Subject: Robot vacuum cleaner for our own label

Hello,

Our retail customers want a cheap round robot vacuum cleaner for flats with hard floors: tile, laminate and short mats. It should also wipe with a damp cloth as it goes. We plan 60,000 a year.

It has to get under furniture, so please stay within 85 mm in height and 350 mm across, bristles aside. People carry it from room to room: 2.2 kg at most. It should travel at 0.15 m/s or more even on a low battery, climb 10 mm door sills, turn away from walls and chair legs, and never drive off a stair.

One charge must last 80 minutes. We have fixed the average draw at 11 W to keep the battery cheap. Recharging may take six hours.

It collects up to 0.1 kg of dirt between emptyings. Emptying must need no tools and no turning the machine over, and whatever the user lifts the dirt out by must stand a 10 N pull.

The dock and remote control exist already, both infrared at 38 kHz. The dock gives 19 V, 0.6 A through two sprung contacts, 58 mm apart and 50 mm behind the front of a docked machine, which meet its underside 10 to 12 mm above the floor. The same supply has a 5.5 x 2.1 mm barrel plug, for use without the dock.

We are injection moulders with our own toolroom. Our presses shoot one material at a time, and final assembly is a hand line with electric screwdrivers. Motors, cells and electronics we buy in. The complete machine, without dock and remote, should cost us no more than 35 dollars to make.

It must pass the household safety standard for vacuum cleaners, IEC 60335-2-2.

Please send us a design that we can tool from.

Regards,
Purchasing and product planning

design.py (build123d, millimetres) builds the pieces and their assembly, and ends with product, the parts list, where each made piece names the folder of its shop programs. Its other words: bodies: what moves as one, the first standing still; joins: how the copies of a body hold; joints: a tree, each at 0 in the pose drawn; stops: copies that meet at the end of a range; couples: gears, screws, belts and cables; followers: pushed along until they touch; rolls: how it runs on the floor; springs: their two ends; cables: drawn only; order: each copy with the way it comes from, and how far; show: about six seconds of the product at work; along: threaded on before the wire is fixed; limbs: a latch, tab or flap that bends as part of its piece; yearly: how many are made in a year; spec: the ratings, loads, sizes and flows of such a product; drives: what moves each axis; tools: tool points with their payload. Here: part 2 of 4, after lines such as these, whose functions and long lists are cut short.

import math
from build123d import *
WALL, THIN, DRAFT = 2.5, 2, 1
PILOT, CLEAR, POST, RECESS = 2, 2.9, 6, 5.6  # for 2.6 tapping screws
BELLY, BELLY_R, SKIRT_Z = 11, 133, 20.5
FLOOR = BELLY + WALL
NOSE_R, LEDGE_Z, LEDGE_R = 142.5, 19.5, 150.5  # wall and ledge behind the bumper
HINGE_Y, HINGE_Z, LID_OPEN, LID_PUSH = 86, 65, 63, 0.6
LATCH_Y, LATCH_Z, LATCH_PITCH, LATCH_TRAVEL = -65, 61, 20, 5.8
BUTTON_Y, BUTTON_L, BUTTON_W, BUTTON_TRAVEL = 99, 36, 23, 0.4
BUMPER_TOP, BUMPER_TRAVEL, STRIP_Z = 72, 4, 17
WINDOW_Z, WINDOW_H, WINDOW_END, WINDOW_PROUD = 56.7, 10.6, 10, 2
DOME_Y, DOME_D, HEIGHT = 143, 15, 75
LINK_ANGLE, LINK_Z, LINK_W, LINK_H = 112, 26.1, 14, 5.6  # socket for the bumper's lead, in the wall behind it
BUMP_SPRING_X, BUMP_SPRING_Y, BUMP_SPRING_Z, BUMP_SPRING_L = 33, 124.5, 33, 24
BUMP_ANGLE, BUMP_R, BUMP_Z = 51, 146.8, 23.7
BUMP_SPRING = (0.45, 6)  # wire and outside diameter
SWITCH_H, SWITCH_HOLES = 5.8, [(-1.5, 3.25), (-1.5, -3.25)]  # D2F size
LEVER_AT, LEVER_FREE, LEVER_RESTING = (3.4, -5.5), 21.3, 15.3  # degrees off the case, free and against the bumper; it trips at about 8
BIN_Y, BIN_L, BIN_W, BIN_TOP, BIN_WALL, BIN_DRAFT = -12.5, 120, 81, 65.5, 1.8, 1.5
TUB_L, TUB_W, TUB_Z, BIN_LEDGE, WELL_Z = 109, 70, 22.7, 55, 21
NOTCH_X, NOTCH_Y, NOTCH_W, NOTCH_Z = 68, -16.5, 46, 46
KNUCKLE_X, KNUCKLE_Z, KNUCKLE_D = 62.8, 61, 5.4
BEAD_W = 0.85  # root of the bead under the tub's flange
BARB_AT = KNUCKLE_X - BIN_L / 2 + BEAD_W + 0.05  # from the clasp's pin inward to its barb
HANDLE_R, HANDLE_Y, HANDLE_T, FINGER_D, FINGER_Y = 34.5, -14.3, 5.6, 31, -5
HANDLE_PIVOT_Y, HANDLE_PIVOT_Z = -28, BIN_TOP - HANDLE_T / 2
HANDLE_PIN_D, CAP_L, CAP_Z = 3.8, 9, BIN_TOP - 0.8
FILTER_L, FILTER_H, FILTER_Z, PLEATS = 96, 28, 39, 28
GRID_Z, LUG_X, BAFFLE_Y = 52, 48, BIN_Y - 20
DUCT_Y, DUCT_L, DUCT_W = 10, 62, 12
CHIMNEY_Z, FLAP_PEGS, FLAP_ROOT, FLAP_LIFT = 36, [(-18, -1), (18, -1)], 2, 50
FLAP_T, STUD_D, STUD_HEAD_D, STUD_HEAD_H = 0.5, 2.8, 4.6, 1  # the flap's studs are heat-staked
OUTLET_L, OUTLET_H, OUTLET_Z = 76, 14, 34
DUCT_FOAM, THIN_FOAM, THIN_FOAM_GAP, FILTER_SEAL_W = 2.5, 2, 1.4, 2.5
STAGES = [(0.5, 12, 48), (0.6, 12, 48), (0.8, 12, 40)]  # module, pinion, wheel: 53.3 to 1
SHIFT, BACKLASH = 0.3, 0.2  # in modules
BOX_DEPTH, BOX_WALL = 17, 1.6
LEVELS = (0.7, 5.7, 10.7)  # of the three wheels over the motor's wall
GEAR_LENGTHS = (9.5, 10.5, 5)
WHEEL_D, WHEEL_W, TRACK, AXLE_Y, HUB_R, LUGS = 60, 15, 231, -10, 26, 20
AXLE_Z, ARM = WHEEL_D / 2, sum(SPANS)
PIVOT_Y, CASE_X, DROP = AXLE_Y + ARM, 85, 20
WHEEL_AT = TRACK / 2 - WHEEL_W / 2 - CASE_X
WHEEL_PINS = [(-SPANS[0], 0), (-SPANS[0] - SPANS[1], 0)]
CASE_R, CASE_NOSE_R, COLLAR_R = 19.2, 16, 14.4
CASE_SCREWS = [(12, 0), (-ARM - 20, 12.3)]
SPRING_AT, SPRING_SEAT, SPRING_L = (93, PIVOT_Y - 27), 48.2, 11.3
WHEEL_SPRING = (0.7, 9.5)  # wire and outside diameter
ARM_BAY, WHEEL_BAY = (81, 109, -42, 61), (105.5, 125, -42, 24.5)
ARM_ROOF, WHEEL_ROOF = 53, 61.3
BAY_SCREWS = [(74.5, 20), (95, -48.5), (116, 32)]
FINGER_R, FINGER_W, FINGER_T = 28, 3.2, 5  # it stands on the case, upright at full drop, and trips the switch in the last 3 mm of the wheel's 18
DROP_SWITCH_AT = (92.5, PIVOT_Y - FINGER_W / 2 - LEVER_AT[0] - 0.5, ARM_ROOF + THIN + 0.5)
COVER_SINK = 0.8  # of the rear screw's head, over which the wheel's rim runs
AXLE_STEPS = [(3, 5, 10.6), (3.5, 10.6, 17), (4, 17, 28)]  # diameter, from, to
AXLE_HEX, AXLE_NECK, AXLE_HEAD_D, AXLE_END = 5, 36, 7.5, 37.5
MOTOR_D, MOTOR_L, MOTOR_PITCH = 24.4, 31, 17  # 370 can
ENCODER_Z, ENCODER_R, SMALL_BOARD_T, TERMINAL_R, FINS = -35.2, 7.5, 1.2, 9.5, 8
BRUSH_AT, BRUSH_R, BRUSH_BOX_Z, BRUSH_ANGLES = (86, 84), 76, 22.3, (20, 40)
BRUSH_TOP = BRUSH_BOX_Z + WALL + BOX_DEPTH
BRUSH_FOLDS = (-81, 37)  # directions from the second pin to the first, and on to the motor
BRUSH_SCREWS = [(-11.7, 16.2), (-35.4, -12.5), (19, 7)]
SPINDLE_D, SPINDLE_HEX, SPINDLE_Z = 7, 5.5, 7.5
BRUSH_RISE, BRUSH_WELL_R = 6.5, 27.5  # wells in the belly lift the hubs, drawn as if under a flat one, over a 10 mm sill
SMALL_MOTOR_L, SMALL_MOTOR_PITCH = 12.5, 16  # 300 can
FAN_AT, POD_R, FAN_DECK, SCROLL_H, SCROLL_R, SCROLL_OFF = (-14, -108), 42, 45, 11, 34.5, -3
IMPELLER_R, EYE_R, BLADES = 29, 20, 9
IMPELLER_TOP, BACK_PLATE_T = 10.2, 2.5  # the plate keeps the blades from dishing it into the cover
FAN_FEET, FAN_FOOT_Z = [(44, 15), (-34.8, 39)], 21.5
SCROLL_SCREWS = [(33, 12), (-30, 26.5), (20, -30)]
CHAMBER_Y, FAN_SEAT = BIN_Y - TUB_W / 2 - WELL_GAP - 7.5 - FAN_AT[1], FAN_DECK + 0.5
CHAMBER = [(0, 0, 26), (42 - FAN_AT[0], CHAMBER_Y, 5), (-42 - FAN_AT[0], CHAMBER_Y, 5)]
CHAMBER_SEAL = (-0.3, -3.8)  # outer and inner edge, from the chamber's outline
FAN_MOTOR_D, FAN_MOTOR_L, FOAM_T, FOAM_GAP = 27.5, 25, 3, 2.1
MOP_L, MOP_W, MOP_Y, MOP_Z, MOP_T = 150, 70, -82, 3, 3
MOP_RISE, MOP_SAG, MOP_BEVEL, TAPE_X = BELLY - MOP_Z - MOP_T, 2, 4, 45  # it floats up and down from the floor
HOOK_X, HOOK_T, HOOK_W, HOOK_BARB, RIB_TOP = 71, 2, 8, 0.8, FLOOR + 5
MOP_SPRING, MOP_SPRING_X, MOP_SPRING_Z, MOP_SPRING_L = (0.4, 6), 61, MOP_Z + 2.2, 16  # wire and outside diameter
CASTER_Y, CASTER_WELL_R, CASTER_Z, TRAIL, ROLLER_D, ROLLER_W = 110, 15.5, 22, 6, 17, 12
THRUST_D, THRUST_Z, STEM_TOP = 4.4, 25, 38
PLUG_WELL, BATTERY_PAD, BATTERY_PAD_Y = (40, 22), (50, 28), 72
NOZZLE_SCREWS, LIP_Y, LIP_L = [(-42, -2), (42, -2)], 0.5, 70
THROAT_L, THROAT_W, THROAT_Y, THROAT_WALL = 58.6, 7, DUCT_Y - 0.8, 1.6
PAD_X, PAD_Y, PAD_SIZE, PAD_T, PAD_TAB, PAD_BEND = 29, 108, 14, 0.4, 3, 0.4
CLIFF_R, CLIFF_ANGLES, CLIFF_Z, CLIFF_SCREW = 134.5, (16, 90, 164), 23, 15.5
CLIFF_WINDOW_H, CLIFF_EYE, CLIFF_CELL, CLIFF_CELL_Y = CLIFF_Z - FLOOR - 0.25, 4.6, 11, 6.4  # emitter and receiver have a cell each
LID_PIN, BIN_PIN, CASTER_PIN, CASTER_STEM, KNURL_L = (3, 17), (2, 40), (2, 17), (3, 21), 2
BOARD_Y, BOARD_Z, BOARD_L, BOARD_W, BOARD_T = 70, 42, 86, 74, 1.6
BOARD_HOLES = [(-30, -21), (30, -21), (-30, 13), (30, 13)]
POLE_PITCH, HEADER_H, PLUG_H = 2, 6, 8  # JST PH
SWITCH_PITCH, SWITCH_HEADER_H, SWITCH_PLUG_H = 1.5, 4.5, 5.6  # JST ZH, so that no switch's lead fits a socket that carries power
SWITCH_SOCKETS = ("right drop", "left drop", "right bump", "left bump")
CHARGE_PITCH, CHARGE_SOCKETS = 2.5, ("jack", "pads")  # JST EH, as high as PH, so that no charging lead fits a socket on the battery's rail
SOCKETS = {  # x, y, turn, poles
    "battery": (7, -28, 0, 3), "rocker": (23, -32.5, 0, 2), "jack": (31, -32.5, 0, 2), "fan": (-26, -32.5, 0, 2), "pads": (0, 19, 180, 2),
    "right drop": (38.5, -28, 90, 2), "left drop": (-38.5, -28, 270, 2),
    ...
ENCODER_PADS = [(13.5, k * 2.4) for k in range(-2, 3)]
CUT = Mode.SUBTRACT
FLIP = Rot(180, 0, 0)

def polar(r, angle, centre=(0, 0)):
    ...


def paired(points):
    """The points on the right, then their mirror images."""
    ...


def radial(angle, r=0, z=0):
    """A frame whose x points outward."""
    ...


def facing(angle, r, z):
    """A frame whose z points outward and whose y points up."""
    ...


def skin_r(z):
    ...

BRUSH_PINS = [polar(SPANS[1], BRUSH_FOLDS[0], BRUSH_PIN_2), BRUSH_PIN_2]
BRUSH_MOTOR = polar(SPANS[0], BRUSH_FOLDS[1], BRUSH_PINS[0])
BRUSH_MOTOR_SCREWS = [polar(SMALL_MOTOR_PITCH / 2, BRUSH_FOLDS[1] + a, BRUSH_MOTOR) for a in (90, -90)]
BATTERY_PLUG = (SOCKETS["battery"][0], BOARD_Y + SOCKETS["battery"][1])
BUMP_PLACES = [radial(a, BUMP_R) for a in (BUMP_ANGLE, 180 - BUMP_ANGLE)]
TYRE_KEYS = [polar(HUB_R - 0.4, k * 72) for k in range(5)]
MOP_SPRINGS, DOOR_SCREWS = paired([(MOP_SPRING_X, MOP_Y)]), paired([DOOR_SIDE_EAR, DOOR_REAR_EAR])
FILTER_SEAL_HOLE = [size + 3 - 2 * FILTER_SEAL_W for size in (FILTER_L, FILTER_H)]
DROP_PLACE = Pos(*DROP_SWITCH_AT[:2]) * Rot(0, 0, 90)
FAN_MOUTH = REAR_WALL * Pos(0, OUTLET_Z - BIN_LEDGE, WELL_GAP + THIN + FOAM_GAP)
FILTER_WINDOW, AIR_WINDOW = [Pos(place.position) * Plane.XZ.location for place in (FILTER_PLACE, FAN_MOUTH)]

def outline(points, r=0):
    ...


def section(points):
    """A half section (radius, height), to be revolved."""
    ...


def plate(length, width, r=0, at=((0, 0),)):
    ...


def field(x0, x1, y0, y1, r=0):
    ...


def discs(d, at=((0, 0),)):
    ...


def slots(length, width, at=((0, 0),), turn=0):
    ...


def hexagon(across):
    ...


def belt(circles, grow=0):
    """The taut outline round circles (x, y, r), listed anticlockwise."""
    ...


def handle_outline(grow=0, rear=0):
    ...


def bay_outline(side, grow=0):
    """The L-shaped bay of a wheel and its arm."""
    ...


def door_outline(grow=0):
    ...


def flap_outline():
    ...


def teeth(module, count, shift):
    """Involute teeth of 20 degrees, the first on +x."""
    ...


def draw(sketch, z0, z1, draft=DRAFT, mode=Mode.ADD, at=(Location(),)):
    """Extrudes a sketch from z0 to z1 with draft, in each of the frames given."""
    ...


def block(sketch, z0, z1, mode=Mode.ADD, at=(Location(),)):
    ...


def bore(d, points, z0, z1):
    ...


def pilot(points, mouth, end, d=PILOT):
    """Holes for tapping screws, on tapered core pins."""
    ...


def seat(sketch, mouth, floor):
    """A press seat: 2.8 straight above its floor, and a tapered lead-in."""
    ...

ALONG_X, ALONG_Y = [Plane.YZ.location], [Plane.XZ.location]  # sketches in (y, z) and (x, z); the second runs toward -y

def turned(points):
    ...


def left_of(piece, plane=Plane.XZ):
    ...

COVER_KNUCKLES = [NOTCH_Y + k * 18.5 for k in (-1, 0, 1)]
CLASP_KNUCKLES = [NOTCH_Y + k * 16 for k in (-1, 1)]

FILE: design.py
PIN_GRIP, PIN_END = 1.99, NOTCH_Y - 20.1  # the knurl holds; more interference would craze the PC
KNUCKLES = ((-1, COVER_KNUCKLES, 3.2, PIN_GRIP), (1, CLASP_KNUCKLES, 3.6, 2.15))  # side, places, width, hole


def make_bin_tub(staked=True):
    mid, floor, flange = [(0, BIN_Y)], TUB_Z + BIN_WALL, BIN_LEDGE + BIN_WALL
    with BuildPart() as p:
        draw(plate(TUB_L, TUB_W, 4, mid), BIN_LEDGE, TUB_Z, BIN_DRAFT)
        block(plate(BIN_L, BIN_W, 7, mid), BIN_LEDGE, flange)
        draw(plate(BIN_L - 6, BIN_W - 6, 5, mid), flange, BIN_TOP - 1.9)
        draw(plate(BIN_L - 9.2, BIN_W - 9.2, 3.5, mid), BIN_TOP - 1.9, flange, mode=CUT)
        draw(plate(TUB_L - 3.5, TUB_W - 3.5, 2.3, mid), flange, floor, BIN_DRAFT, CUT)
        # inlet chimney, with the studs of its flap
        draw(plate(DUCT_L + 3.6, DUCT_W + 3.6, 4.8, [(0, DUCT_Y)]), floor - 0.5, CHIMNEY_Z)
        draw(plate(4, 8, 1.5, [(x, y + 1) for x, y in FLAP_PEGS]), floor - 0.5, CHIMNEY_Z)
        draw(plate(DUCT_L, DUCT_W, 3, [(0, DUCT_Y)]), TUB_Z, CHIMNEY_Z, mode=CUT)
        block(discs(STUD_D, FLAP_PEGS), CHIMNEY_Z, CHIMNEY_Z + FLAP_T)
        head, height = (STUD_HEAD_D, STUD_HEAD_H) if staked else (STUD_D, STUD_HEAD_H * (STUD_HEAD_D / STUD_D) ** 2)
        block(discs(head, FLAP_PEGS), CHIMNEY_Z + FLAP_T, CHIMNEY_Z + FLAP_T + height)
        # ribs that carry the filter frame
        draw(plate(2.2, 4, 0, paired([(LUG_X - 1, BIN_Y + TUB_W / 2 - 3.3)])), floor - 0.5, GRID_Z, 0.6)
        draw(plate(3, 2.2, 0, paired([(TUB_L / 2 - 3.2, BAFFLE_Y - 1.5)])), floor - 0.5, GRID_Z, 0.6)
        block(plate(FILTER_L, FILTER_H, 1), -3, 1, CUT, [FILTER_WINDOW])
        # the bead behind which the clasp snaps; both let go over faces at 45 degrees to the barb's arc
        block(Pos(BIN_L / 2, BIN_LEDGE) * outline([(0, 0), (-BEAD_W, 0), (-0.6, -0.8), (-0.1, -0.8)]), -NOTCH_Y - 7, -NOTCH_Y + 7, at=ALONG_Y)
        # hinge barrels
        barrel = belt([(-KNUCKLE_X, KNUCKLE_Z, KNUCKLE_D / 2), (-KNUCKLE_X - 2.5, BIN_LEDGE + 0.5, 0.5), (-KNUCKLE_X + 2.5, BIN_LEDGE + 0.5, 0.5)])
        for y in (NOTCH_Y - 9.25, NOTCH_Y + 9.25):
            block(field(-KNUCKLE_X - 3, -BIN_L / 2 + 1, y - 7.4, y + 7.4), BIN_LEDGE, flange)
            block(barrel, -y - 7.4, -y + 7.4, at=ALONG_Y)
        block(discs(2.15, [(-KNUCKLE_X, KNUCKLE_Z)]), -20, 50, CUT, ALONG_Y)
    return p.part


def make_bin_cover():
    mid, under, skirt = [(0, BIN_Y)], BIN_TOP - BIN_WALL, KNUCKLE_Z - 1
    floor = BIN_TOP - HANDLE_T - 0.5
    with BuildPart() as p:
        draw(plate(BIN_L - 1, BIN_W - 1, 7, mid), skirt, BIN_TOP, 2)
        fillet(p.edges().group_by(Axis.Z)[-1], 1.5)
        draw(plate(BIN_L - 5.5, BIN_W - 5.5, 5.3, mid), skirt, under, mode=CUT)
        # recess and pivot seats for the handle
        seats = paired([(HANDLE_R + 3, HANDLE_PIVOT_Y)])
        draw(handle_outline(2.2, 5.8), under + 0.2, floor - 1.6, 2)
        draw(plate(8, CAP_L + 2, 2, seats), under + 0.2, floor, 2)
        draw(handle_outline(0.6, 4), BIN_TOP, floor, 2, CUT)
        block(plate(6, CAP_L + 0.1, 1.5, paired([(HANDLE_R + 2.55, HANDLE_PIVOT_Y)])), CAP_Z, BIN_TOP, CUT)
        for side in (1, -1):
            block(slots(HANDLE_PIN_D + 3.3, HANDLE_PIN_D + 0.3, [(HANDLE_PIVOT_Y, HANDLE_PIVOT_Z + 1.5)], 90), side * HANDLE_R, side * (HANDLE_R + 3.5), CUT, ALONG_X)
        # knuckles: three for the hinge, two for the clasp
        for side, places, width, hole in KNUCKLES:
            x, root = side * KNUCKLE_X, side * (BIN_L / 2 - 2)
            knuckle = discs(KNUCKLE_D, [(x, KNUCKLE_Z)]) + field(x, root, skirt, KNUCKLE_Z + KNUCKLE_D / 2) - discs(hole, [(x, KNUCKLE_Z)])
            block(knuckle, -width / 2, width / 2, at=[Pos(0, y) * ALONG_Y[0] for y in places])
    return p.part


def make_bin_clasp():
    """About its pivot: x runs down the tub's end, y along the pin, z outward."""
    r, hook = KNUCKLE_D / 2, KNUCKLE_Z - BIN_LEDGE
    with BuildPart() as p:
        block(belt([(4.2, -19.5, 1), (8, -15.5, 5), (8, 15.5, 5), (4.2, 19.5, 1)]), 1.2, r)
        block(field(0, 4, -13, 13), 1.2, r)
        ear = discs(KNUCKLE_D) + field(0, 4, 0, r)
        block(ear, -1, 1, at=[Pos(0, y - NOTCH_Y + s * 3.1) * ALONG_Y[0] for y in CLASP_KNUCKLES for s in (1, -1)])
        block(Pos(hook, 0) * outline([(0.85, 1.5), (0.9, 0.25 - BARB_AT), (0.15, -BARB_AT), (0.15, -4.6), (1.5, -5.3), (2.1, -4.6), (2.3, 1.5)]), -6, 6, at=ALONG_Y)
        block(discs(PIN_GRIP), -25, 25, CUT, ALONG_Y)
    return p.part


def make_handle():
    z0, finger = BIN_TOP - HANDLE_T, [(0, FINGER_Y)]
    with BuildPart() as hollow:
        draw(handle_outline(-1.8, -0.6), z0, BIN_TOP - THIN, 2)
        draw(discs(FINGER_D + 4, finger), BIN_TOP, z0, 2, CUT)
    with BuildPart() as p:
        draw(handle_outline(0, HANDLE_T / 2), z0, BIN_TOP)
        draw(discs(FINGER_D, finger), BIN_TOP, z0, mode=CUT)
        fillet(p.edges().group_by(Axis.Z)[-1].filter_by(lambda e: e.length > 95 and e.is_closed), 1.8)
        fillet(p.faces().sort_by(Axis.Z)[-1].outer_wire().edges(), 0.7)
        add(hollow.part, mode=CUT)
        edge = HANDLE_PIVOT_Y - HANDLE_T / 2
        block(outline([(edge - 1, z0 - 1), (edge + 2.4, z0 - 1), (edge - 1, z0 + 2.4)]), -40, 40, CUT, ALONG_X)
        for side in (1, -1):
            block(discs(HANDLE_PIN_D, [(HANDLE_PIVOT_Y, HANDLE_PIVOT_Z)]), side * (HANDLE_R - 1), side * (HANDLE_R + 3), at=ALONG_X)
    return p.part


def make_handle_cap():
    with BuildPart() as p:
        block(plate(4.8, CAP_L, 1.5), 0, 1.7)
        fillet(p.edges().group_by(Axis.Z)[-1], 0.5)
    return p.part


def make_filter_frame():
    top, baffle, front = GRID_Z + THIN, BAFFLE_Y, BIN_Y + TUB_W / 2 - 2.2
    half = TUB_L / 2 - 2.2
    with BuildPart() as p:
        block(field(-half, half, baffle - 5.5, front, 2.5), GRID_Z, top)
        block(plate(19, 20, 1, [(x, y) for x in (-33, -11, 11, 33) for y in (baffle + 15, baffle + 38)]), GRID_Z, top, CUT)
        block(plate(16, 3.4, 0.5, [(k * 19.5, baffle - 2.3) for k in range(-2, 3)]), GRID_Z, top, CUT)
        draw(field(-half + 0.6, half - 0.6, baffle - 0.4, baffle + 1.8), GRID_Z + 0.5, TUB_Z + BIN_WALL, 0.6)
        # lifting lugs; the cover bears on them
        lugs = [Pos(x, BIN_Y + 2) for x in (LUG_X, -LUG_X)]
        with BuildPart(mode=Mode.PRIVATE) as lug:
            block(outline([(-17, GRID_Z + 1), (17, GRID_Z + 1), (10, BIN_TOP - 2), (-10, BIN_TOP - 2)], 1), -2, 2, at=ALONG_X)
            draw(plate(2, 40), top - 1, BIN_TOP, mode=Mode.INTERSECT)
            block(slots(14, 2.6, [(0, BIN_TOP - 5.5)]), -2, 2, CUT, ALONG_X)
        add([place * lug.part for place in lugs])
    return p.part


# ======== Gears
def compound_gear(stage):
    (module, _, count), (next_module, next_count, _) = STAGES[stage], STAGES[stage + 1]
    with BuildPart() as p:
        block(teeth(module, count, -SHIFT), 0, 4)
        block(discs(module * (count - 3.1) - 3) - discs(6), 0, 1.8, CUT)
        block(teeth(next_module, next_count, SHIFT), 4, GEAR_LENGTHS[stage])
        bore(2.1, [(0, 0)], 0, GEAR_LENGTHS[stage])
    return p.part


def make_motor_pinion():
    with BuildPart() as p:
        block(teeth(*STAGES[0][:2], SHIFT), 0, 4.8)
        bore(1.96, [(0, 0)], 0, 4.8)
    return p.part


def make_first_gear():
    return compound_gear(0)


def make_second_gear():
    return compound_gear(1)


def output_wheel():
    module, _, count = STAGES[2]
    block(teeth(module, count, -SHIFT), 0, GEAR_LENGTHS[2])
    block(discs(25) - discs(9), 0, 2.6, CUT)


def make_wheel_gear():
    with BuildPart() as p:
        output_wheel()
        block(discs(8), GEAR_LENGTHS[2], BOX_DEPTH - LEVELS[2] - 0.2)
        bore(AXLE_STEPS[1][0] - 0.08, [(0, 0)], 0, 7)
    return p.part


def make_brush_gear():
    end = BRUSH_TOP - LEVELS[2] - SPINDLE_Z - BRUSH_RISE
    with BuildPart() as p:
        output_wheel()
        draw(discs(SPINDLE_D), GEAR_LENGTHS[2], end - 2.8, 0.5)
        block(hexagon(SPINDLE_HEX), end - 2.8, end)
        draw(discs(4.2), 0, end - 9, 0.5, CUT)
        pilot([(0, 0)], end, end - 9)
    return p.part


def gear_bosses(pins, motor_side):
    """The seats of the two gear pins, on the motor's wall or on the wall across from it."""
    for stage, pin in enumerate(pins):
        if motor_side:
            draw(discs(5, [pin]), -0.5, LEVELS[stage] - 0.2)
            bore(2.02, [pin], -1.5 + 2 * stage, LEVELS[stage])
        else:
            end = LEVELS[stage] + GEAR_LENGTHS[stage] + 0.2
            draw(discs(5, [pin]), BOX_DEPTH + 0.5, end)
            bore(2.02, [pin], end, 16.65 + 2 * stage)


# ======== Wheel module; about the arm's pivot: x forward, y up, z outboard
def case_outline(grow=0):
    return belt([(0, 0, CASE_NOSE_R), (-ARM, 0, CASE_R)], grow)


def stop_lug():
    return belt([(*CASE_SCREWS[1], 2.8), (-ARM - 14, 8.5, 2.8)])


def make_right_wheel_case():
    seat_x, ledge = SPRING_AT[1] - PIVOT_Y, SPRING_SEAT - AXLE_Z
    with BuildPart() as p:
        draw(case_outline(), BOX_DEPTH, -WALL, 0.6)
        draw(stop_lug(), BOX_DEPTH, -WALL, 0.6)
        # the spring's seat between two ribs
        half = WHEEL_SPRING[1] / 2 + 1.15
        draw(field(seat_x - half, seat_x + half, ledge - 2, ledge + 0.09), BOX_DEPTH, -WALL, 0.6)
        draw(plate(1.6, 4, 0, [(seat_x + s * half, ledge) for s in (1, -1)]), BOX_DEPTH, -WALL, 0.6)
        # the finger that works the drop switch
        draw(belt([(*polar(r, 90 - DROP), FINGER_W / 2) for r in (CASE_NOSE_R - 1, FINGER_R)]), BOX_DEPTH, BOX_DEPTH - FINGER_T, 0.6)
        draw(case_outline(-BOX_WALL), BOX_DEPTH, 0, 0.6, CUT)
        draw(discs(POST + 0.4, CASE_SCREWS[:1]), -0.5, BOX_DEPTH, 0.6)
        pilot(CASE_SCREWS, BOX_DEPTH, 0)
        gear_bosses(WHEEL_PINS, True)
        draw(discs(9.4, [(-ARM, 0)]), -0.5, LEVELS[2] - 0.2, 0.6)
        seat(discs(5.95, [(-ARM, 0)]), LEVELS[2], LEVELS[2] - 4.2)
        draw(discs(4.4, [(-ARM, 0)]), LEVELS[2] - 4.2, 0, mode=CUT)
        # thrust ring, and the collar that centres the motor and is the inner pivot
        draw(discs(2 * COLLAR_R + 2.2), -WALL, -WALL - 1.2, 3)
        draw(discs(2 * COLLAR_R), -WALL - 1.2, -WALL - 7.5, 0.6)
        draw(discs(MOTOR_D + 0.4), -WALL - 7.5, -WALL, 0.6, CUT)
        bore(7.8, [(0, 0)], -WALL, 0)
        bore(2.8, [(0, s * MOTOR_PITCH / 2) for s in (1, -1)], -WALL, 0)
    return p.part


def make_left_wheel_case():
    return left_of(make_right_wheel_case())


def make_right_wheel_cover():
    face, pivot_end = BOX_DEPTH + WALL, ARM_BAY[1] - CASE_X - 0.45
    with BuildPart() as p:
        block(case_outline(), BOX_DEPTH, face)
        block(stop_lug(), BOX_DEPTH, face)
        spigot = case_outline(-BOX_WALL - 0.15) - case_outline(-BOX_WALL - 1.35) - discs(POST + 1, CASE_SCREWS[:1])
        block(spigot, BOX_DEPTH - 0.9, BOX_DEPTH)
        gear_bosses(WHEEL_PINS, False)
        bore(CLEAR, CASE_SCREWS, BOX_DEPTH, face)
        bore(POST, CASE_SCREWS[1:], face - COVER_SINK, face)
        draw(discs(11, [(-ARM, 0)]), face, BOX_DEPTH + 8)
        seat(discs(6.95, [(-ARM, 0)]), BOX_DEPTH + 8, BOX_DEPTH + 4)
        draw(discs(4.8, [(-ARM, 0)]), BOX_DEPTH + 4, BOX_DEPTH, mode=CUT)
        draw(discs(7.5), face, pivot_end)
        bore(2.95, [(0, 0)], BOX_DEPTH + 1.2, pivot_end)
    return p.part


def make_left_wheel_cover():
    return left_of(make_right_wheel_cover())


def make_right_wheel_housing():
    x0, x1, y0, y1 = WHEEL_BAY
    switch, cup = [DROP_PLACE], SPRING_SEAT + SPRING_L
    with BuildPart() as p:
        draw(bay_outline(1, THIN), AXLE_Z, ARM_ROOF + THIN, 0.6)
        draw(field(x0 - THIN, x1 + THIN - 0.1, y0 - THIN + 0.1, y1 + THIN - 0.1, 2), AXLE_Z + 9.5, WHEEL_ROOF + THIN, 0.6)
        draw(discs(WHEEL_SPRING[1] + 7, [SPRING_AT]), ARM_ROOF + 1, cup + THIN)
        for (x, y), (u, v) in zip(BAY_SCREWS, ((5, 0), (0, 5), (-6, -6))):
            block(belt([(x, y, 3.5), (x + u, y + v, 3.5)]), AXLE_Z, AXLE_Z + WALL)
        draw(bay_outline(1), AXLE_Z, ARM_ROOF, 0.6, CUT)
        draw(field(x0, x1 - 0.3, y0 + 0.3, y1 - 0.3, 2), ARM_ROOF - 1, WHEEL_ROOF, 0.6, CUT)
        draw(discs(WHEEL_SPRING[1] + 3.3, [SPRING_AT]), ARM_ROOF, cup, mode=CUT)
        draw(discs(7) - discs(3.6), cup + 0.5, cup - 3, 4, at=[Pos(*SPRING_AT)])
        # a peg and a screw boss for the drop switch, and the slot for the arm's finger
        draw(discs(4.6, SWITCH_HOLES), ARM_ROOF + 1, DROP_SWITCH_AT[2], at=switch)
        draw(discs(4.6, SWITCH_HOLES[1:]), ARM_ROOF + 1, ARM_ROOF - WALL, at=switch)
        block(discs(1.95, SWITCH_HOLES[:1]), DROP_SWITCH_AT[2], DROP_SWITCH_AT[2] + 2.8, at=switch)
        block(discs(1.55, SWITCH_HOLES[1:]), ARM_ROOF - WALL, DROP_SWITCH_AT[2], CUT, switch)
        block(field(CASE_X + BOX_DEPTH - FINGER_T - 1, CASE_X + BOX_DEPTH + 1, PIVOT_Y - 2.6, PIVOT_Y + 12, 1), ARM_ROOF, ARM_ROOF + THIN, CUT)
        # the rib on which the robot's weight rests on the arm
        draw(plate(8, 2.4, 0.5, [(CASE_X + 13, AXLE_Y)]), ARM_ROOF + 0.5, AXLE_Z + CASE_R)
        bore(CLEAR, BAY_SCREWS, AXLE_Z, AXLE_Z + WALL)
        block(discs(2 * COLLAR_R + 0.4, [(PIVOT_Y, AXLE_Z)]), ARM_BAY[0] - 4, ARM_BAY[0] + 1, CUT, ALONG_X)
        block(discs(3.2, [(PIVOT_Y, AXLE_Z)]), ARM_BAY[1] - 1, ARM_BAY[1] + 4, CUT, ALONG_X)
    return p.part


def make_left_wheel_housing():
    return left_of(make_right_wheel_housing(), Plane.YZ)


def make_wheel_hub():
    """The nave grips the axle's hexagon and its journal, and ends 0.3 off the outer bush, which keeps the wheel from the gearbox."""
    web, shoulder, nave = AXLE_NECK - WHEEL_AT, AXLE_STEPS[2][2] - 0.9 - WHEEL_AT, BOX_DEPTH + 8.3 - WHEEL_AT
    with BuildPart() as p:
        revolve(section([(0, nave), (3.4, nave), (4.8, nave + 1), (5, web - THIN), (HUB_R - 2, web - THIN), (HUB_R - 1.8, 0), (HUB_R - 0.15, 0), (HUB_R, WHEEL_W - 1.2), (HUB_R + 1.5, WHEEL_W - 1.2),
                         (HUB_R + 1.5, WHEEL_W), (HUB_R - 2, WHEEL_W), (HUB_R - 2.1, web), (0, web)]), Axis.Z)
        draw(field(4, HUB_R - 1, -0.7, 0.7), web - 1, nave + 2.5, at=[radial(k * 60) for k in range(6)])
        block(hexagon(AXLE_HEX - 0.06), shoulder, shoulder + 2.8, CUT)
        draw(hexagon(AXLE_HEX - 0.06), shoulder + 2.8, web, -0.5, CUT)
        bore(AXLE_STEPS[2][0] - 0.08, [(0, 0)], nave, shoulder)
        # keys that keep the tyre from creeping round
        draw(discs(2.4, TYRE_KEYS), WHEEL_W - 1.2, 0, 0.6)
    return p.part


def make_tyre():
    width, r = WHEEL_W - 1.2, WHEEL_D / 2
    with BuildPart() as p:
        revolve(section([(HUB_R - 0.75, 0), (r - 0.15, 0), (r, width / 2), (r - 0.15, width), (HUB_R - 0.6, width)]), Axis.Z)
        for row, z0 in enumerate((0, width)):
            draw(field(r - 1.5, r + 1, -1.8, 1.8), z0, width / 2, mode=CUT, at=[radial((k + row / 2) * 360 / LUGS) for k in range(LUGS)])
        draw(discs(2.4, TYRE_KEYS), width, 0, 0.6, CUT)
    return p.part


def axle_steps():
    """Half section of the axle's round steps, from the tip; the middle step is knurled."""
    (d0, z0, z1), (d1, _, z2), (d2, _, z3) = AXLE_STEPS
    r0, r1, r2 = d0 / 2 - 0.02, d1 / 2, d2 / 2 - 0.02
    return [(0, z0), (r0 - 0.3, z0), (r0, z0 + 0.3), (r0, z1), (r1, z1 + 0.5), (r1, z2), (r2, z2 + 0.5), (r2, z3 - 0.8), (AXLE_HEX / 2, z3)]


def make_axle():
    with BuildPart() as p:
        revolve(section([*axle_steps(), (AXLE_HEX / 2 - 0.2, AXLE_NECK), (AXLE_HEAD_D / 2, AXLE_NECK), (AXLE_HEAD_D / 2, AXLE_END - 0.4), (AXLE_HEAD_D / 2 - 0.4, AXLE_END), (0, AXLE_END)]), Axis.Z)
        block(hexagon(AXLE_HEX), AXLE_STEPS[2][2], AXLE_NECK)
    return p.part

def make_encoder_cap():
    with BuildPart() as p:
        block(discs(2 * ENCODER_R + 1.2), 6.2, 7.4)
        draw(discs(5), 6.2, 2.5)
        fin = (discs(2 * ENCODER_R + 1.1) - discs(2 * ENCODER_R - 1.1)) & outline([(0, 0), polar(10, -90 / FINS), polar(10, 90 / FINS)])
        block(fin, 3.2, 6.2, at=[radial(k * 360 / FINS) for k in range(FINS)])
        bore(1.96, [(0, 0)], 2.5, 7.4)
    return p.part


def encoder_outline():
    return belt([(0, 0, 12), (14, -5.5, 2), (14, 5.5, 2)])


def make_encoder_board():
    with BuildPart() as p:
        block(encoder_outline(), 0, SMALL_BOARD_T)
        bore(4, [(0, 0)], 0, SMALL_BOARD_T)
        bore(2.2, [(0, TERMINAL_R), (0, -TERMINAL_R)], 0, SMALL_BOARD_T)
    return p.part


def make_wheel_spring():
    wire, outer = WHEEL_SPRING
    return ring(outer - 2 * wire, outer, SPRING_L)


def make_bumper_spring():
    wire, outer = BUMP_SPRING
    return ring(outer - 2 * wire, outer, BUMP_SPRING_L)


def make_mop_spring():
    wire, outer = MOP_SPRING
    return ring(outer - 2 * wire, outer, MOP_SPRING_L)


# ======== Brush drive; about the spindle, from the motor's wall, z down
def brush_outline(grow=0):
    return belt([(0, 0, CASE_R), (*BRUSH_PINS[1], 17.5), (*BRUSH_PINS[0], 15)], grow)


def make_right_brush_case():
    outer, nose = BOX_DEPTH + WALL, BRUSH_TOP - BELLY - BRUSH_RISE - 0.3
    with BuildPart() as p:
        draw(brush_outline(), 0, outer, 0.6)
        draw(discs(POST, BRUSH_SCREWS), 0, outer, 0.6)
        draw(brush_outline(-BOX_WALL), 0, BOX_DEPTH, 0.6, CUT)
        with BuildPart(mode=Mode.PRIVATE) as inner:
            draw(discs(POST - 0.4, BRUSH_SCREWS), BOX_DEPTH + 0.5, 0, 0.6)
        add(inner.part)
        pilot(BRUSH_SCREWS, 0, outer / 2)
        pilot(BRUSH_SCREWS, outer, outer / 2)
        gear_bosses(BRUSH_PINS, False)
        # the spindle's long plain bearing
        block(discs(11), LEVELS[2] + GEAR_LENGTHS[2] + 0.2, BOX_DEPTH)
        draw(discs(12.1), outer, nose, 0.6)
        draw(discs(SPINDLE_D + 0.2), LEVELS[2] + GEAR_LENGTHS[2], nose, 0.5, CUT)
    return p.part


def make_left_brush_case():
    return left_of(make_right_brush_case())


def make_right_brush_cover():
    with BuildPart() as p:
        block(brush_outline(), -WALL, 0)
        block(discs(POST, BRUSH_SCREWS), -WALL, 0)
        block(brush_outline(-BOX_WALL - 0.15) - brush_outline(-BOX_WALL - 1.35) - discs(POST + 1, BRUSH_SCREWS), 0, 0.5)
        gear_bosses(BRUSH_PINS, True)
        # a hollow post and a stub steady the top of the spindle
        draw(discs(7), -0.5, LEVELS[2] - 0.2, 0.6)
        draw(discs(3.95), LEVELS[2] - 0.2, LEVELS[2] + 2.8, 0.6)
        draw(discs(3.6), -WALL, LEVELS[2] - 2.2, mode=CUT)
        bore(CLEAR, BRUSH_SCREWS, -WALL, 0)
        bore(7.8, [BRUSH_MOTOR], -WALL, 0)
        bore(2.8, BRUSH_MOTOR_SCREWS, -WALL, 0)
    return p.part


def make_left_brush_cover():
    return left_of(make_right_brush_cover())


def make_brush_hub():
    arms = [radial(k * 120) for k in range(3)]
    with BuildPart() as p:
        revolve(section([(0, 6), (2.9, 6), (3, 4), (4.8, 4), (4.9, 8), (9.8, 8), (10, 4), (12, 4), (11.6, 8.6), (10, SPINDLE_Z + 2.7), (0, SPINDLE_Z + 2.7)]), Axis.Z)
        draw(field(10.5, 20, -3, 3, 1), 4, 7.6, 6, at=arms)
        block(field(12.5, 25, -1.55, 1.55), 4, 6, CUT, arms)
        block(hexagon(SPINDLE_HEX + 0.15), SPINDLE_Z, BELLY, CUT)
        bore(CLEAR, [(0, 0)], 4, BELLY)
    return p.part


# ======== Fan; about its shaft
def chamber_outline(grow=0):
    return belt(CHAMBER, grow)


def scroll_outline(grow=0):
    return belt([(SCROLL_OFF, 0, SCROLL_R), (SCROLL_OFF - SCROLL_R + 3, -26, 3)], grow)


def make_fan_housing():
    foot, under, top = FLOOR + THIN_FOAM_GAP, FAN_DECK - THIN, FAN_DECK + SCROLL_H
    mouth = [Pos(-FAN_AT[0], -FAN_AT[1]) * FAN_MOUTH]
    with BuildPart() as p:
        # the suction chamber round the motor, and the scroll over it
        draw(chamber_outline(), FAN_DECK, foot, 0.6)
        draw(discs(9.6, FAN_FEET), FAN_DECK, FAN_FOOT_Z, 0.6)
        draw(chamber_outline(-2.4) & field(-80, 80, -80, CHAMBER_Y + 1), foot, under, 0.6, CUT)
        draw(scroll_outline(THIN + 0.2), under, top, 0.6)
        draw(discs(POST + 0.3, SCROLL_SCREWS), under, top, 0.6)
        draw(scroll_outline(), top, FAN_DECK, 0.6, CUT)
        draw(field(SCROLL_OFF - SCROLL_R + 0.5, 10, -45, -20, 1), top, FAN_DECK, 0.6, CUT)
        pilot(SCROLL_SCREWS, top, FAN_DECK)
        draw(discs(6.2, FAN_FEET), FAN_DECK, FAN_FOOT_Z + WALL, 0.6, CUT)
        bore(CLEAR, FAN_FEET, FAN_FOOT_Z, FAN_DECK)
        # the eye, with the motor's seat on three spokes
        spokes = [radial(30 + k * 120) * field(0, EYE_R + 1, -2, 2) for k in range(3)]
        block(discs(2 * EYE_R) - discs(24) - spokes, under, FAN_DECK, CUT)
        block(discs(22), FAN_DECK, FAN_SEAT)
        bore(8.2, [(0, 0)], under, FAN_SEAT)
        bore(2.8, paired([(SMALL_MOTOR_PITCH / 2, 0)]), under, FAN_SEAT)
        # the mouth lies parallel to the well's wall; the motor's lead leaves by a notch
        block(plate(120, 60), -5, 0, CUT, mouth)
        block(plate(OUTLET_L, OUTLET_H, 2), -1, 3.5, CUT, [Pos(-FAN_AT[0], -FAN_AT[1]) * AIR_WINDOW])
        draw(field(-35, -20, 18, 20.8), foot, foot + 3.1, 3, CUT)
    return p.part


def make_fan_cover():
    with BuildPart() as p:
        block(scroll_outline(THIN), 0, THIN)
        block(discs(POST, SCROLL_SCREWS), 0, THIN)
        block((scroll_outline(-0.2) - scroll_outline(-1.4)) & field(-50, 50, -15, 50), -0.8, 0)
        bore(CLEAR, SCROLL_SCREWS, -1, THIN)
    return p.part


def make_impeller():
    """Backward-curved blades hang from the back plate; it turns anticlockwise seen from above."""
    with BuildSketch() as blade:
        with BuildLine() as spine:
            ThreePointArc(polar(15, 0), polar(22, -24), polar(IMPELLER_R - 1, -42))
        SlotArc(spine.line.edge(), 1.5)
    under = IMPELLER_TOP - BACK_PLATE_T
    with BuildPart() as p:
        block(discs(2 * IMPELLER_R), under, IMPELLER_TOP)
        draw(blade.sketch, under, 0.8, at=[radial(k * 360 / BLADES) for k in range(BLADES)])
        draw(discs(6.4), under, 2, 3)
        bore(2.27, [(0, 0)], 2, IMPELLER_TOP)
    return p.part


# ======== Underside
def make_caster_fork():
    """It swivels on a steel stem."""
    disc, foot = CASTER_Z - 2.5, STEM_TOP + 0.4 - CASTER_STEM[1]
    with BuildPart() as p:
        block(discs(28), disc, disc + THIN)
        draw(discs(7), disc + THIN, THRUST_Z - 0.6)
        draw(discs(7), disc, foot, 3)
        block(discs(THRUST_D), THRUST_Z - 0.6, THRUST_Z)
        draw(plate(2.6, 13, 1, paired([(ROLLER_W / 2 + 1.55, -TRAIL + 1.5)])), disc, ROLLER_D / 2 - 3, 1)
        draw(field(-8, 8, 5, 7), disc, BELLY)
        draw(plate(2.2, 6, 0, paired([(ROLLER_W / 2 + 1.55, 4)])), disc, BELLY)
        bore(CASTER_STEM[0] - 0.04, [(0, 0)], foot, THRUST_Z)
        block(discs(1.98, [(-TRAIL, ROLLER_D / 2)]), -10, 10, CUT, ALONG_X)
    return p.part


def make_caster_roller():
    r, w = ROLLER_D / 2, ROLLER_W / 2
    with BuildPart() as p:
        with BuildSketch(Plane.XZ):
            with BuildLine():
                ThreePointArc((r - 1.5, -w), (r, 0), (r - 1.5, w))
                Polyline((r - 1.5, w), (r - 3, w), (r - 3.2, 1), (2.8, 1), (2.6, w), (1.1, w), (1.1, -w), (2.6, -w), (2.8, -1), (r - 3.2, -1), (r - 3, -w), (r - 1.5, -w))
            make_face()
        revolve(axis=Axis.Z)
    return p.part


def make_nozzle():
    """Seen from the side, what hangs under a 10 mm sill's height lies within the tyres, which lift it over."""
    z, throat = BELLY - THIN, [(0, THROAT_Y)]
    with BuildPart() as p:
        block(field(-48, 48, LIP_Y - 7, DUCT_Y + 12, 3), z, BELLY)
        draw(plate(THROAT_L + 2 * THROAT_WALL, THROAT_W + 2 * THROAT_WALL, 3, throat), BELLY, WELL_Z - 1)
        draw(plate(THROAT_L, THROAT_W, 1.5, throat), WELL_Z - 1, z, -0.6, CUT)
        draw(plate(LIP_L + 4, 4.8, 1, [(0, LIP_Y)]), z, z - 3, 2)
        # two wings funnel the dirt to the slot
        for side in (1, -1):
            draw(belt([(side * 33, LIP_Y + 2.2, 1), (side * 36, DUCT_Y, 1)]), z, z - 5, 2)
        block(outline([(DUCT_Y + 13, z + 1.2), (DUCT_Y + 13, z - 6), (LIP_Y + 1.5, z - 6), (DUCT_Y + 1, z)]), -50, 50, CUT, ALONG_X)  # ramp for sills
        draw(plate(LIP_L + 0.2, 1.56, 0, [(0, LIP_Y)]), z - 3, z, 0.6, CUT)
        bore(CLEAR, NOZZLE_SCREWS, z, BELLY)
    return p.part


def make_battery_door():
    with BuildPart() as p:
        block(door_outline(-0.5), BELLY, BELLY + THIN)
        with Locations(*up(DOOR_SCREWS, BELLY)):
            CounterSinkHole(CLEAR / 2, 2.65, THIN + 1, 90)
    return p.part


def barb_window():
    """The room under a hook's barb, open to the carrier's underside."""
    barb = RIB_TOP + MOP_SAG - 0.15
    with BuildPart() as p:
        block(outline([(-0.2, MOP_Z), (2.6, MOP_Z), (HOOK_BARB + 0.8, barb + HOOK_BARB), (HOOK_BARB, barb + HOOK_BARB), (0, barb)]), -HOOK_W, HOOK_W, at=ALONG_Y)
        draw(plate(10, HOOK_W + 1.4), MOP_Z, barb + 4, 1.5, Mode.INTERSECT)
    return p.part


def make_mop_carrier():
    """It clips into the belly with 10 N and pulls out with 20; its two hooks guide it, and two springs press it on the floor."""
    top, barb, front = MOP_Z + MOP_T, RIB_TOP + MOP_SAG, MOP_W / 2
    sides = [radial(a, HOOK_X) for a in (0, 180)]
    with BuildPart() as hook:
        block(outline([(-HOOK_T - 0.2, MOP_Z + 1), (HOOK_BARB, MOP_Z + 1), (HOOK_BARB, barb + 1.2), (-0.6, barb + 3.6), (0.2 - HOOK_T, barb + 3.6)]), -HOOK_W, HOOK_W, at=ALONG_Y)
        draw(plate(10, HOOK_W + 0.1), MOP_Z, barb + 4, 0.6, Mode.INTERSECT)
    with BuildPart() as p:
        draw(plate(MOP_L, MOP_W, 4), MOP_Z, top, 3)
        draw(field(1.2 - MOP_L / 2, MOP_L / 2 - 1.2, THIN - front, front - MOP_BEVEL - 1, 2), top, MOP_SPRING_Z, 3, CUT)
        block(outline([(front - MOP_BEVEL, MOP_Z), (front + 1, MOP_Z), (front + 1, top - 0.3)]), -MOP_L, MOP_L, CUT, ALONG_X)  # it rides up on edges
        # hooks, and the springs' pegs
        add(each(sides, hook.part))
        add(each(sides, barb_window()), mode=CUT)
        peg, pegs = MOP_SPRING[1] - 2 * MOP_SPRING[0] + 0.04, paired([(MOP_SPRING_X, 0)])
        block(discs(peg, pegs) - discs(2.4, pegs), MOP_SPRING_Z, MOP_SPRING_Z + 2)
        draw(discs(peg, pegs) - discs(2.4, pegs), MOP_SPRING_Z + 2, MOP_SPRING_Z + 3, 20)
    return p.part


def make_cliff_window():
    with BuildPart() as p:
        draw(plate(8.8, CLIFF_CELL - 0.2, 1.5), CLIFF_WINDOW_H, 0, 0.6)
        draw(plate(6.4, CLIFF_CELL - 2.6, 0.6), CLIFF_WINDOW_H, 1.2, 0.6, CUT)
    return p.part


def cliff_outline():
    return field(-4, 4, -CLIFF_SCREW - 3.5, 12, 1)


def make_cliff_board():
    with BuildPart() as p:
        block(cliff_outline(), 0, SMALL_BOARD_T)
        bore(CLEAR, [(0, -CLIFF_SCREW)], 0, SMALL_BOARD_T)
    return p.part


def make_main_board():
    with BuildPart() as p:
        block(plate(BOARD_L, BOARD_W, 3), 0, BOARD_T)
        bore(CLEAR, BOARD_HOLES, 0, BOARD_T)
    return p.part


PAD_RISE, PAD_FOLD = PAD_T + WALL, 2.5


def make_charging_pad(folded=True):
    """A plate with two tabs, which are folded over inside the chassis."""
    y, r, t = PAD_SIZE / 2 + 0.2, PAD_BEND, PAD_T
    top = PAD_RISE + t if folded else PAD_RISE + PAD_FOLD + 0.4
    with BuildSketch() as tab:
        add(field(y + r, y + r + t, t + r, top - (t + r) * folded))
        add((discs(2 * (r + t), [(y, t + r)]) - discs(2 * r, [(y, t + r)])) & field(y, y + 2, -1, t + r))
        add(field(y - 1, y, 0, t))
        if folded:
            centre = (y + 2 * r + t, PAD_RISE - r)
            add((discs(2 * (r + t), [centre]) - discs(2 * r, [centre])) & field(y, centre[0], centre[1], top + 1))
            add(field(centre[0], centre[0] + PAD_FOLD - 0.15, PAD_RISE, top))
    with BuildPart() as p:
        block(plate(PAD_SIZE, PAD_SIZE - 0.6, 1), 0, t)
        block(tab.sketch, -PAD_TAB / 2, PAD_TAB / 2, at=[Rot(0, 0, a) * ALONG_X[0] for a in (0, 180)])
    return p.part


# ======== Headed pins
def pin_profile(d, length):
    """Half section, with the head's bearing face at z = 0."""
    r, head = d / 2, 0.8 * d
    return [(0, -length), (r - 0.2, -length), (r, 0.3 - length), (r, 0), (head, 0), (head, 0.6), (0, 0.6)]


def make_lid_pin():
    return turned(pin_profile(*LID_PIN))


def make_bin_pin():
    return turned(pin_profile(*BIN_PIN))


def make_caster_pin():
    return turned(pin_profile(*CASTER_PIN))


def make_caster_stem():
    return turned(pin_profile(*CASTER_STEM))


# ======== Die-cut pieces
def cut_out(sketch, thickness):
    with BuildPart() as p:
        extrude(sketch, amount=thickness)
    return p.part


def make_duct_gasket():
    return cut_out(plate(DUCT_L + 12, DUCT_W + 10, 8) - plate(DUCT_L, DUCT_W, 3), DUCT_FOAM)


def make_fan_gasket():
    return cut_out(plate(OUTLET_L + 8, OUTLET_H + 8, 3) - plate(OUTLET_L, OUTLET_H, 2), FOAM_T)


def make_filter_gasket():
    return cut_out(plate(FILTER_L + 3, FILTER_H + 3, 2) - plate(*FILTER_SEAL_HOLE, 1), THIN_FOAM)


def make_chamber_gasket():
    return cut_out(chamber_outline(CHAMBER_SEAL[0]) - chamber_outline(CHAMBER_SEAL[1]), THIN_FOAM)


def make_inlet_flap():
    return cut_out(flap_outline(), FLAP_T)


def make_floor_lip():
    return cut_out(plate(LIP_L, BELLY - THIN - 0.5, 0.5), 1.5)


def make_battery_pad():
    return cut_out(plate(*BATTERY_PAD, 2), 2)


def make_filter_mesh():
    return cut_out(plate(89, 48, 2), 0.5)


def make_mop_cloth():
    """It lies on the floor, pressed 0.3 into its tapes."""
    return cut_out(plate(MOP_L - 2, MOP_W - MOP_BEVEL, 4), MOP_Z - 0.5)


# ======== Bought parts
def pan_screw(d, length, head, height, pointed=True):
    with BuildPart() as p:
        tip = [(0.1 * d, -length), (d / 2, -length + 0.8 * d)] if pointed else [(0.38 * d, -length), (d / 2, -length + 0.12 * d)]
        revolve(section([(0, -length), *tip, (d / 2, 0), (head / 2, 0), (head / 2, 0.55 * height), (0.33 * head, height), (0, height)]), Axis.Z)
        block(plate(0.55 * head, 0.6) + plate(0.6, 0.55 * head), 0.45 * height, height, CUT)
    return p.part


def flat_screw(d, length):
    with BuildPart() as p:
        revolve(section([(0, -length), (0.1, -length), (d / 2, 1.2 * d - length), (d / 2, -d / 2), (d, 0), (0, 0)]), Axis.Z)
        block(plate(1.1 * d, 0.5) + plate(0.5, 1.1 * d), -0.7, 0, CUT)
    return p.part


def o_ring(inner, cord):
    with BuildPart() as p:
        Torus((inner + cord) / 2, cord / 2)
    return p.part


def dowel(d, length):
    c = d / 10
    return turned([(0, 0), (d / 2 - c, 0), (d / 2, c), (d / 2, length - c), (d / 2 - c, length), (0, length)])


def ring(inner, outer, length):
    return turned([(inner / 2, 0), (outer / 2, 0), (outer / 2, length), (inner / 2, length)])


def motor_can(d, length, pitch, shaft=2, boss=7.6, tag=4.5):
    """Front face at z = 0, two M2.5 holes along y, two solder tags at the rear."""
    r, s = d / 2, shaft / 2 + 0.03
    with BuildPart() as p:
        revolve(section([(s, 1.5), (boss / 2, 1.5), (boss / 2, 0), (r - 0.6, 0), (r, -0.6), (r, -length), (3.2, -length), (3.2, -length - 1.5), (s, -length - 1.5),
                         (s, -length + 2), (r - 3.5, -length + 2), (r - 3.5, -3.5), (s, -3.5)]), Axis.Z)
        bore(2.5, [(0, pitch / 2), (0, -pitch / 2)], -3.2, 0)
        block(plate(1.8, 0.4, 0, [(0, TERMINAL_R), (0, -TERMINAL_R)]), -length - tag, -length)
    return p.part


def motor_rotor(d, length, front, rear, shaft=2):
    r, s = d / 2 - 3.9, shaft / 2
    return turned([(0, front), (s - 0.2, front), (s, front - 0.2), (s, -3.7), (r, -3.7), (r, -length + 2.2), (s, -length + 2.2), (s, -length - rear), (0, -length - rear)])


def make_battery():
    """Three 18650 cells side by side in shrink wrap."""
    with BuildPart() as p:
        block(discs(19, [(k * 18.4, 9.5) for k in (-1, 0, 1)]) + plate(36.8, 17, 0, [(0, 9.5)]), -34.2, 34.2, at=ALONG_X)
    return p.part


def make_filter_rim():
    """It is a slip fit in its window, and is held by ten soft nibs; a thumb pushes it out from inside with 15 N."""
    with BuildPart() as p:
        block(plate(FILTER_L + 3, FILTER_H + 3, 2), 0, 1)
        block(plate(FILTER_L - 0.4, FILTER_H - 0.4, 1), -8, 0)
        block(discs(2, [(x, s * (FILTER_H / 2 - 0.8)) for x in (-36, 0, 36) for s in (1, -1)] + paired([(FILTER_L / 2 - 0.8, y) for y in (7, -7)])), -4, 0)
        block(plate(FILTER_L - 6, FILTER_H - 4), -8, 1, CUT)
    return p.part


def make_filter_pleats():
    half = (FILTER_L - 6) / 2
    zigzag = [(-half + k * half / PLEATS, -7.2 if k % 2 == 0 else -0.9) for k in range(2 * PLEATS + 1)]
    with BuildPart() as p:
        block(outline(zigzag + [(x, z + 1.2) for x, z in reversed(zigzag)]), -FILTER_H / 2 + 2, FILTER_H / 2 - 2, at=ALONG_Y)
    return p.part


def make_latch_body():
    ears = paired([(LATCH_PITCH / 2, 0)])
    with BuildPart() as p:
        block(plate(13, 6.5), -14, 2.3)
        block(slots(LATCH_PITCH + 6, 6.5), -THIN - 2, -THIN)
        block(discs(5, ears), -THIN - 5, -THIN)
        block(plate(10.6, 4.3), -6 - LATCH_TRAVEL, 3, CUT)
        bore(1.5, ears, -THIN - 5, -THIN)
    return p.part


def make_latch_slider():
    jaw = [(2.6, 3), (5, 3), (5.1, 6.6), (4.4, 7.7), (3, 7.5), (4, 6.4), (3.8, 4.6)]
    with BuildPart() as p:
        block(plate(10.2, 4), -6, 3.5)
        block(outline(jaw), -2, 2, at=[Rot(0, 0, a) * ALONG_Y[0] for a in (0, 180)])
    return p.part


def make_rocker():
    """KCD11, for a 13.4 x 8.8 cut-out."""
    with BuildPart() as p:
        block(plate(15, 10.5, 0.6), 0, 1.4)
        block(plate(13.2, 8.6), -10, 0)
        block(outline([(6.5, -2.55), (7.1, -2.55), (6.5, -6)]), -2, 2, at=[Rot(0, 0, a) * ALONG_Y[0] for a in (0, 180)])
        block(outline([(-5.2, 1), (5.2, 1), (5.2, 2), (0, 2.4), (-5.2, 4.4)]), -3.8, 3.8, at=ALONG_Y)
        block(plate(0.5, 3, 0, paired([(2.5, 0)])), -15, -10)
    return p.part


def make_jack():
    """For a 5.5 x 2.1 barrel plug."""
    return turned([(0, -13), (3.25, -13), (3.25, -8), (4, -8), (4, 0), (5, 0), (5, 2), (2.9, 2), (2.9, -7.5), (1, -7.5), (1, 1), (0, 1)])


def make_jack_nut():
    with BuildPart() as p:
        block(hexagon(13), 0, 4)
        bore(8, [(0, 0)], 0, 4)
    return p.part


def make_microswitch():
    """The lever is on the +x side, the tags on the -x side."""
    with BuildPart() as p:
        block(plate(6.5, 12.8), 0, SWITCH_H)
        bore(2.1, SWITCH_HOLES, 0, SWITCH_H)
        block(plate(3, 0.5, 0, [(-4.75, 5), (-4.75, 0), (-4.75, -5)]), 2.4, 3.4)
    return p.part


def make_microswitch_lever():
    with BuildPart() as p:
        block(field(-0.13, 0.13, 0, 13), 0.9, 4.9)
    return p.part


def make_tact_switch():
    with BuildPart() as p:
        block(plate(6, 6), 0, 3.5)
        bore(3.7, [(0, 0)], 1.5 - BUTTON_TRAVEL, 3.5)
    return p.part


def make_tact_plunger():
    return turned([(0, 1.5), (1.75, 1.5), (1.75, 5), (0, 5)])


def make_encoder_gate():
    with BuildPart() as p:
        block(plate(6.4, 4.2), 0, 5.4)
        block(plate(3, 5), 2, 5.4, CUT)
    return p.part


def make_plug(poles):
    """JST PH; the key faces -y."""
    span = (poles - 1) * POLE_PITCH
    with BuildPart() as p:
        block(plate(span + 3.9, 4.5, 0, [(0, -0.55)]), 0, HEADER_H)
        block(plate(span + 3.8, 3.2), HEADER_H, PLUG_H)
        block(plate(max(span - 1, 1), 0.6, 0, [(0, -1.9)]), HEADER_H, PLUG_H - 0.5)
    return p.part


def make_switch_plug():
    """JST ZH, two poles."""
    with BuildPart() as p:
        block(plate(SWITCH_PITCH + 3, 3.5, 0, [(0, -0.45)]), 0, SWITCH_HEADER_H)
        block(plate(SWITCH_PITCH + 3, 2.5), SWITCH_HEADER_H, SWITCH_PLUG_H)
    return p.part


def make_charge_plug():
    """JST EH, two poles."""
    with BuildPart() as p:
        block(plate(CHARGE_PITCH + 5, 3.8, 0, [(0, -0.3)]), 0, HEADER_H)
        block(plate(CHARGE_PITCH + 4.5, 3), HEADER_H, PLUG_H)
    return p.part


def make_battery_header():
    """JST PH, three poles."""
    with BuildPart() as p:
        block(plate(7.9, 4.5, 0, [(0, -0.55)]), 0, HEADER_H)
        block(plate(6.8, 2.6) + plate(3, 2, 0, [(0, -1.2)]), 1.5, HEADER_H, CUT)
    return p.part


def make_battery_plug():
    with BuildPart() as p:
        block(plate(6.84, 2.64) + plate(2.8, 1.8, 0, [(0, -1.2)]), 1.5, HEADER_H)
        block(plate(7.8, 3.2), HEADER_H, PLUG_H)
    return p.part


def make_bumper_socket():
    """Six poles, wire to wire; its ears straddle the wall, whose face is at z = 0."""
    with BuildPart() as p:
        block(plate(LINK_W, LINK_H), -7, 1.3)
        for z in (-3.8, 0.3):
            block(plate(LINK_W + 3, LINK_H), z, z + 1)
        block(plate(12.4, 3) + plate(6, 2, 0, [(0, 1.2)]), -3.5, 1.3, CUT)
    return p.part


def make_bumper_plug():
    with BuildPart() as p:
        block(plate(12.44, 3.04) + plate(5.8, 1.8, 0, [(0, 1.2)]), -3.5, 1.3)
        block(plate(13.8, 4.5), 1.3, 4.3)
    return p.part


def make_receiver():
    with BuildPart() as p:
        block(plate(6.8, 6), -3, 0)
    return p.part


def make_tuft():
    """It slopes from its arm in the well, under the belly's edge, to the floor."""
    ground = -BRUSH_RISE
    with BuildPart() as p:
        block(outline([(12.6, 4.05), (21, 4.05), (52, ground + 1.2), (BRUSH_R, ground), (BRUSH_R, ground + 1.2), (52, ground + 2.8), (21, 5.95), (12.6, 5.95)]), -5, 5, at=ALONG_Y)
        block(outline([(12, -1.5), (26, -1.5), (BRUSH_R - 0.2, -3.5), (BRUSH_R - 0.2, 3.5), (26, 1.5), (12, 1.5)]), ground - 1, 7, Mode.INTERSECT)
    return p.part


def make_cable_tie():
    """Drawn tight round a wheel motor and its five wires."""
    held = [(0, 0, MOTOR_D / 2), (*ENCODER_PADS[0], 0.45), (*ENCODER_PADS[-1], 0.45)]
    with BuildPart() as p:
        block(belt(held, 1) - belt(held), -1.25, 1.25)
        block(plate(3.6, 4.4, 0.5, [(ENCODER_PADS[0][0] + 2.5, 0)]), -2.2, 2.2)
    return p.part


def make_tape():
    return cut_out(plate(20, 50), 0.8)


# ======== Where the pieces stand
SIDES = {1: "right", -1: "left"}
GEAR_NAMES = ("motor", "first gear", "second gear")
WHEEL_FRAMES = [Plane((side * CASE_X, PIVOT_Y, AXLE_Z), x_dir=(0, 1, 0), z_dir=(side, 0, 0)).location for side in SIDES]
BRUSH_FRAMES = [Plane((side * BRUSH_AT[0], BRUSH_AT[1], BRUSH_TOP), x_dir=(side, 0, 0), z_dir=(0, 0, -1)).location for side in SIDES]
ENCODER_FRAMES = [f * Pos(0, 0, ENCODER_Z) * FLIP for f in WHEEL_FRAMES]
TURNED_OVER = Pos(0, 0, SWITCH_H) * FLIP  # the switches on the right, so that the levers lie alike on both sides
BUMP_SEATS = [place * Pos(0, 0, BUMP_Z) for place in BUMP_PLACES]
DROP_SEATS = [Pos(side * DROP_SWITCH_AT[0], *DROP_SWITCH_AT[1:]) * Rot(0, 0, 90) for side in SIDES]
BUMP_FRAMES, DROP_FRAMES = [[right * TURNED_OVER, left] for right, left in (BUMP_SEATS, DROP_SEATS)]
BUMP_LEVERS = [f * Pos(*LEVER_AT) * Rot(0, 0, -LEVER_RESTING) for f in BUMP_FRAMES]
DROP_LEVERS = [f * Pos(*LEVER_AT) * Rot(0, 0, -LEVER_FREE) for f in DROP_FRAMES]
SWITCH_SCREWS = [seat * Pos(*SWITCH_HOLES[k], SWITCH_H) for seat, k in zip(BUMP_SEATS + DROP_SEATS, (1, 1, 1, 0))]
LINK_PLACE = facing(LINK_ANGLE, NOSE_R, LINK_Z)
FAN = Pos(*FAN_AT)
LID_PLACE = Pos(0, HINGE_Y, HINGE_Z) * Rot(-LID_OPEN, 0, 0) * Pos(0, -HINGE_Y, -HINGE_Z)
CLASP_PLACE = Plane((KNUCKLE_X, NOTCH_Y, KNUCKLE_Z), x_dir=(0, 0, -1), z_dir=(1, 0, 0)).location
BOARD_TOP = BOARD_Z + BOARD_T
CLIFF_FRAMES = [radial(a, CLIFF_R, CLIFF_Z + SMALL_BOARD_T) * FLIP for a in CLIFF_ANGLES]
RECEIVERS = [facing(90, skin_r(WINDOW_Z) - 2.6, WINDOW_Z) * Rot(-2.3, 0, 0), Pos(0, DOME_Y + 0.5, BUMPER_TOP - 6)]
FAN_MOTOR = FAN * radial(90, 0, FAN_DECK - THIN)
PLUGS = {name: Pos(x, BOARD_Y + y, BOARD_TOP) * Rot(0, 0, turn) for name, (x, y, turn, _) in SOCKETS.items()}
PLUGS["battery"] = Pos(*BATTERY_PLUG, BOARD_Z) * FLIP  # under the board, reached from the battery bay
PLUG_NAMES = {2: "Two-pole plug", 3: "Three-pole plug", 5: "Five-pole plug", 6: "Six-pole plug"}


def on_sides(frames, points, z):
    """Places in the right frame, and mirrored in the left one."""
    return [frame * Pos(x, side * y, z) for side, frame in zip(SIDES, frames) for x, y in points]


def down(points, z):
    return [Pos(x, y, z) for x, y in points]


def up(points, z):
    return [Pos(x, y, z) * FLIP for x, y in points]


def plugs(poles):
    return [PLUGS[name] for name, socket in SOCKETS.items() if socket[3] == poles and name not in ("battery", *SWITCH_SOCKETS, *CHARGE_SOCKETS)]


def train(frame, side, centres, angle):
    """Places of pinion, first, second and output gear, turned so that their teeth mesh."""
    centres, angles = [(x, side * y) for x, y in centres], [angle]
    for (_, small, large), a, b in reversed(list(zip(STAGES, centres, centres[1:]))):
        way = math.degrees(math.atan2(a[1] - b[1], a[0] - b[0]))
        angles.insert(0, way + 180 + 180 / small + (way - angles[0]) * large / small)
    return [frame * Pos(x, y, z) * Rot(0, 0, a) for (x, y), z, a in zip(centres, (0.4, *LEVELS), angles)]


WHEEL_TRAINS = [train(f, side, [(0, 0), *WHEEL_PINS, (-ARM, 0)], 0) for side, f in zip(SIDES, WHEEL_FRAMES)]
BRUSH_TRAINS = [train(f, side, [BRUSH_MOTOR, *BRUSH_PINS, (0, 0)], -a) for side, f, a in zip(SIDES, BRUSH_FRAMES, BRUSH_ANGLES)]
TRAINS = WHEEL_TRAINS + BRUSH_TRAINS
BRUSH_MOTORS = [f * Pos(BRUSH_MOTOR[0], side * BRUSH_MOTOR[1], -WALL) * Rot(0, 0, side * BRUSH_FOLDS[1]) for side, f in zip(SIDES, BRUSH_FRAMES)]
BRUSHES = [Pos(*at, BRUSH_RISE) * Rot(0, 0, a + 90 - 90 * side) for side, at, a in zip(SIDES, paired([BRUSH_AT]), BRUSH_ANGLES)]
GEAR_PINS = [f * Pos(x, side * y, -1.5 + 2 * k) for frames, pins in ((WHEEL_FRAMES, WHEEL_PINS), (BRUSH_FRAMES, BRUSH_PINS)) for side, f in zip(SIDES, frames) for k, (x, y) in enumerate(pins)]


def each(places, piece):
    return [place * piece for place in places]
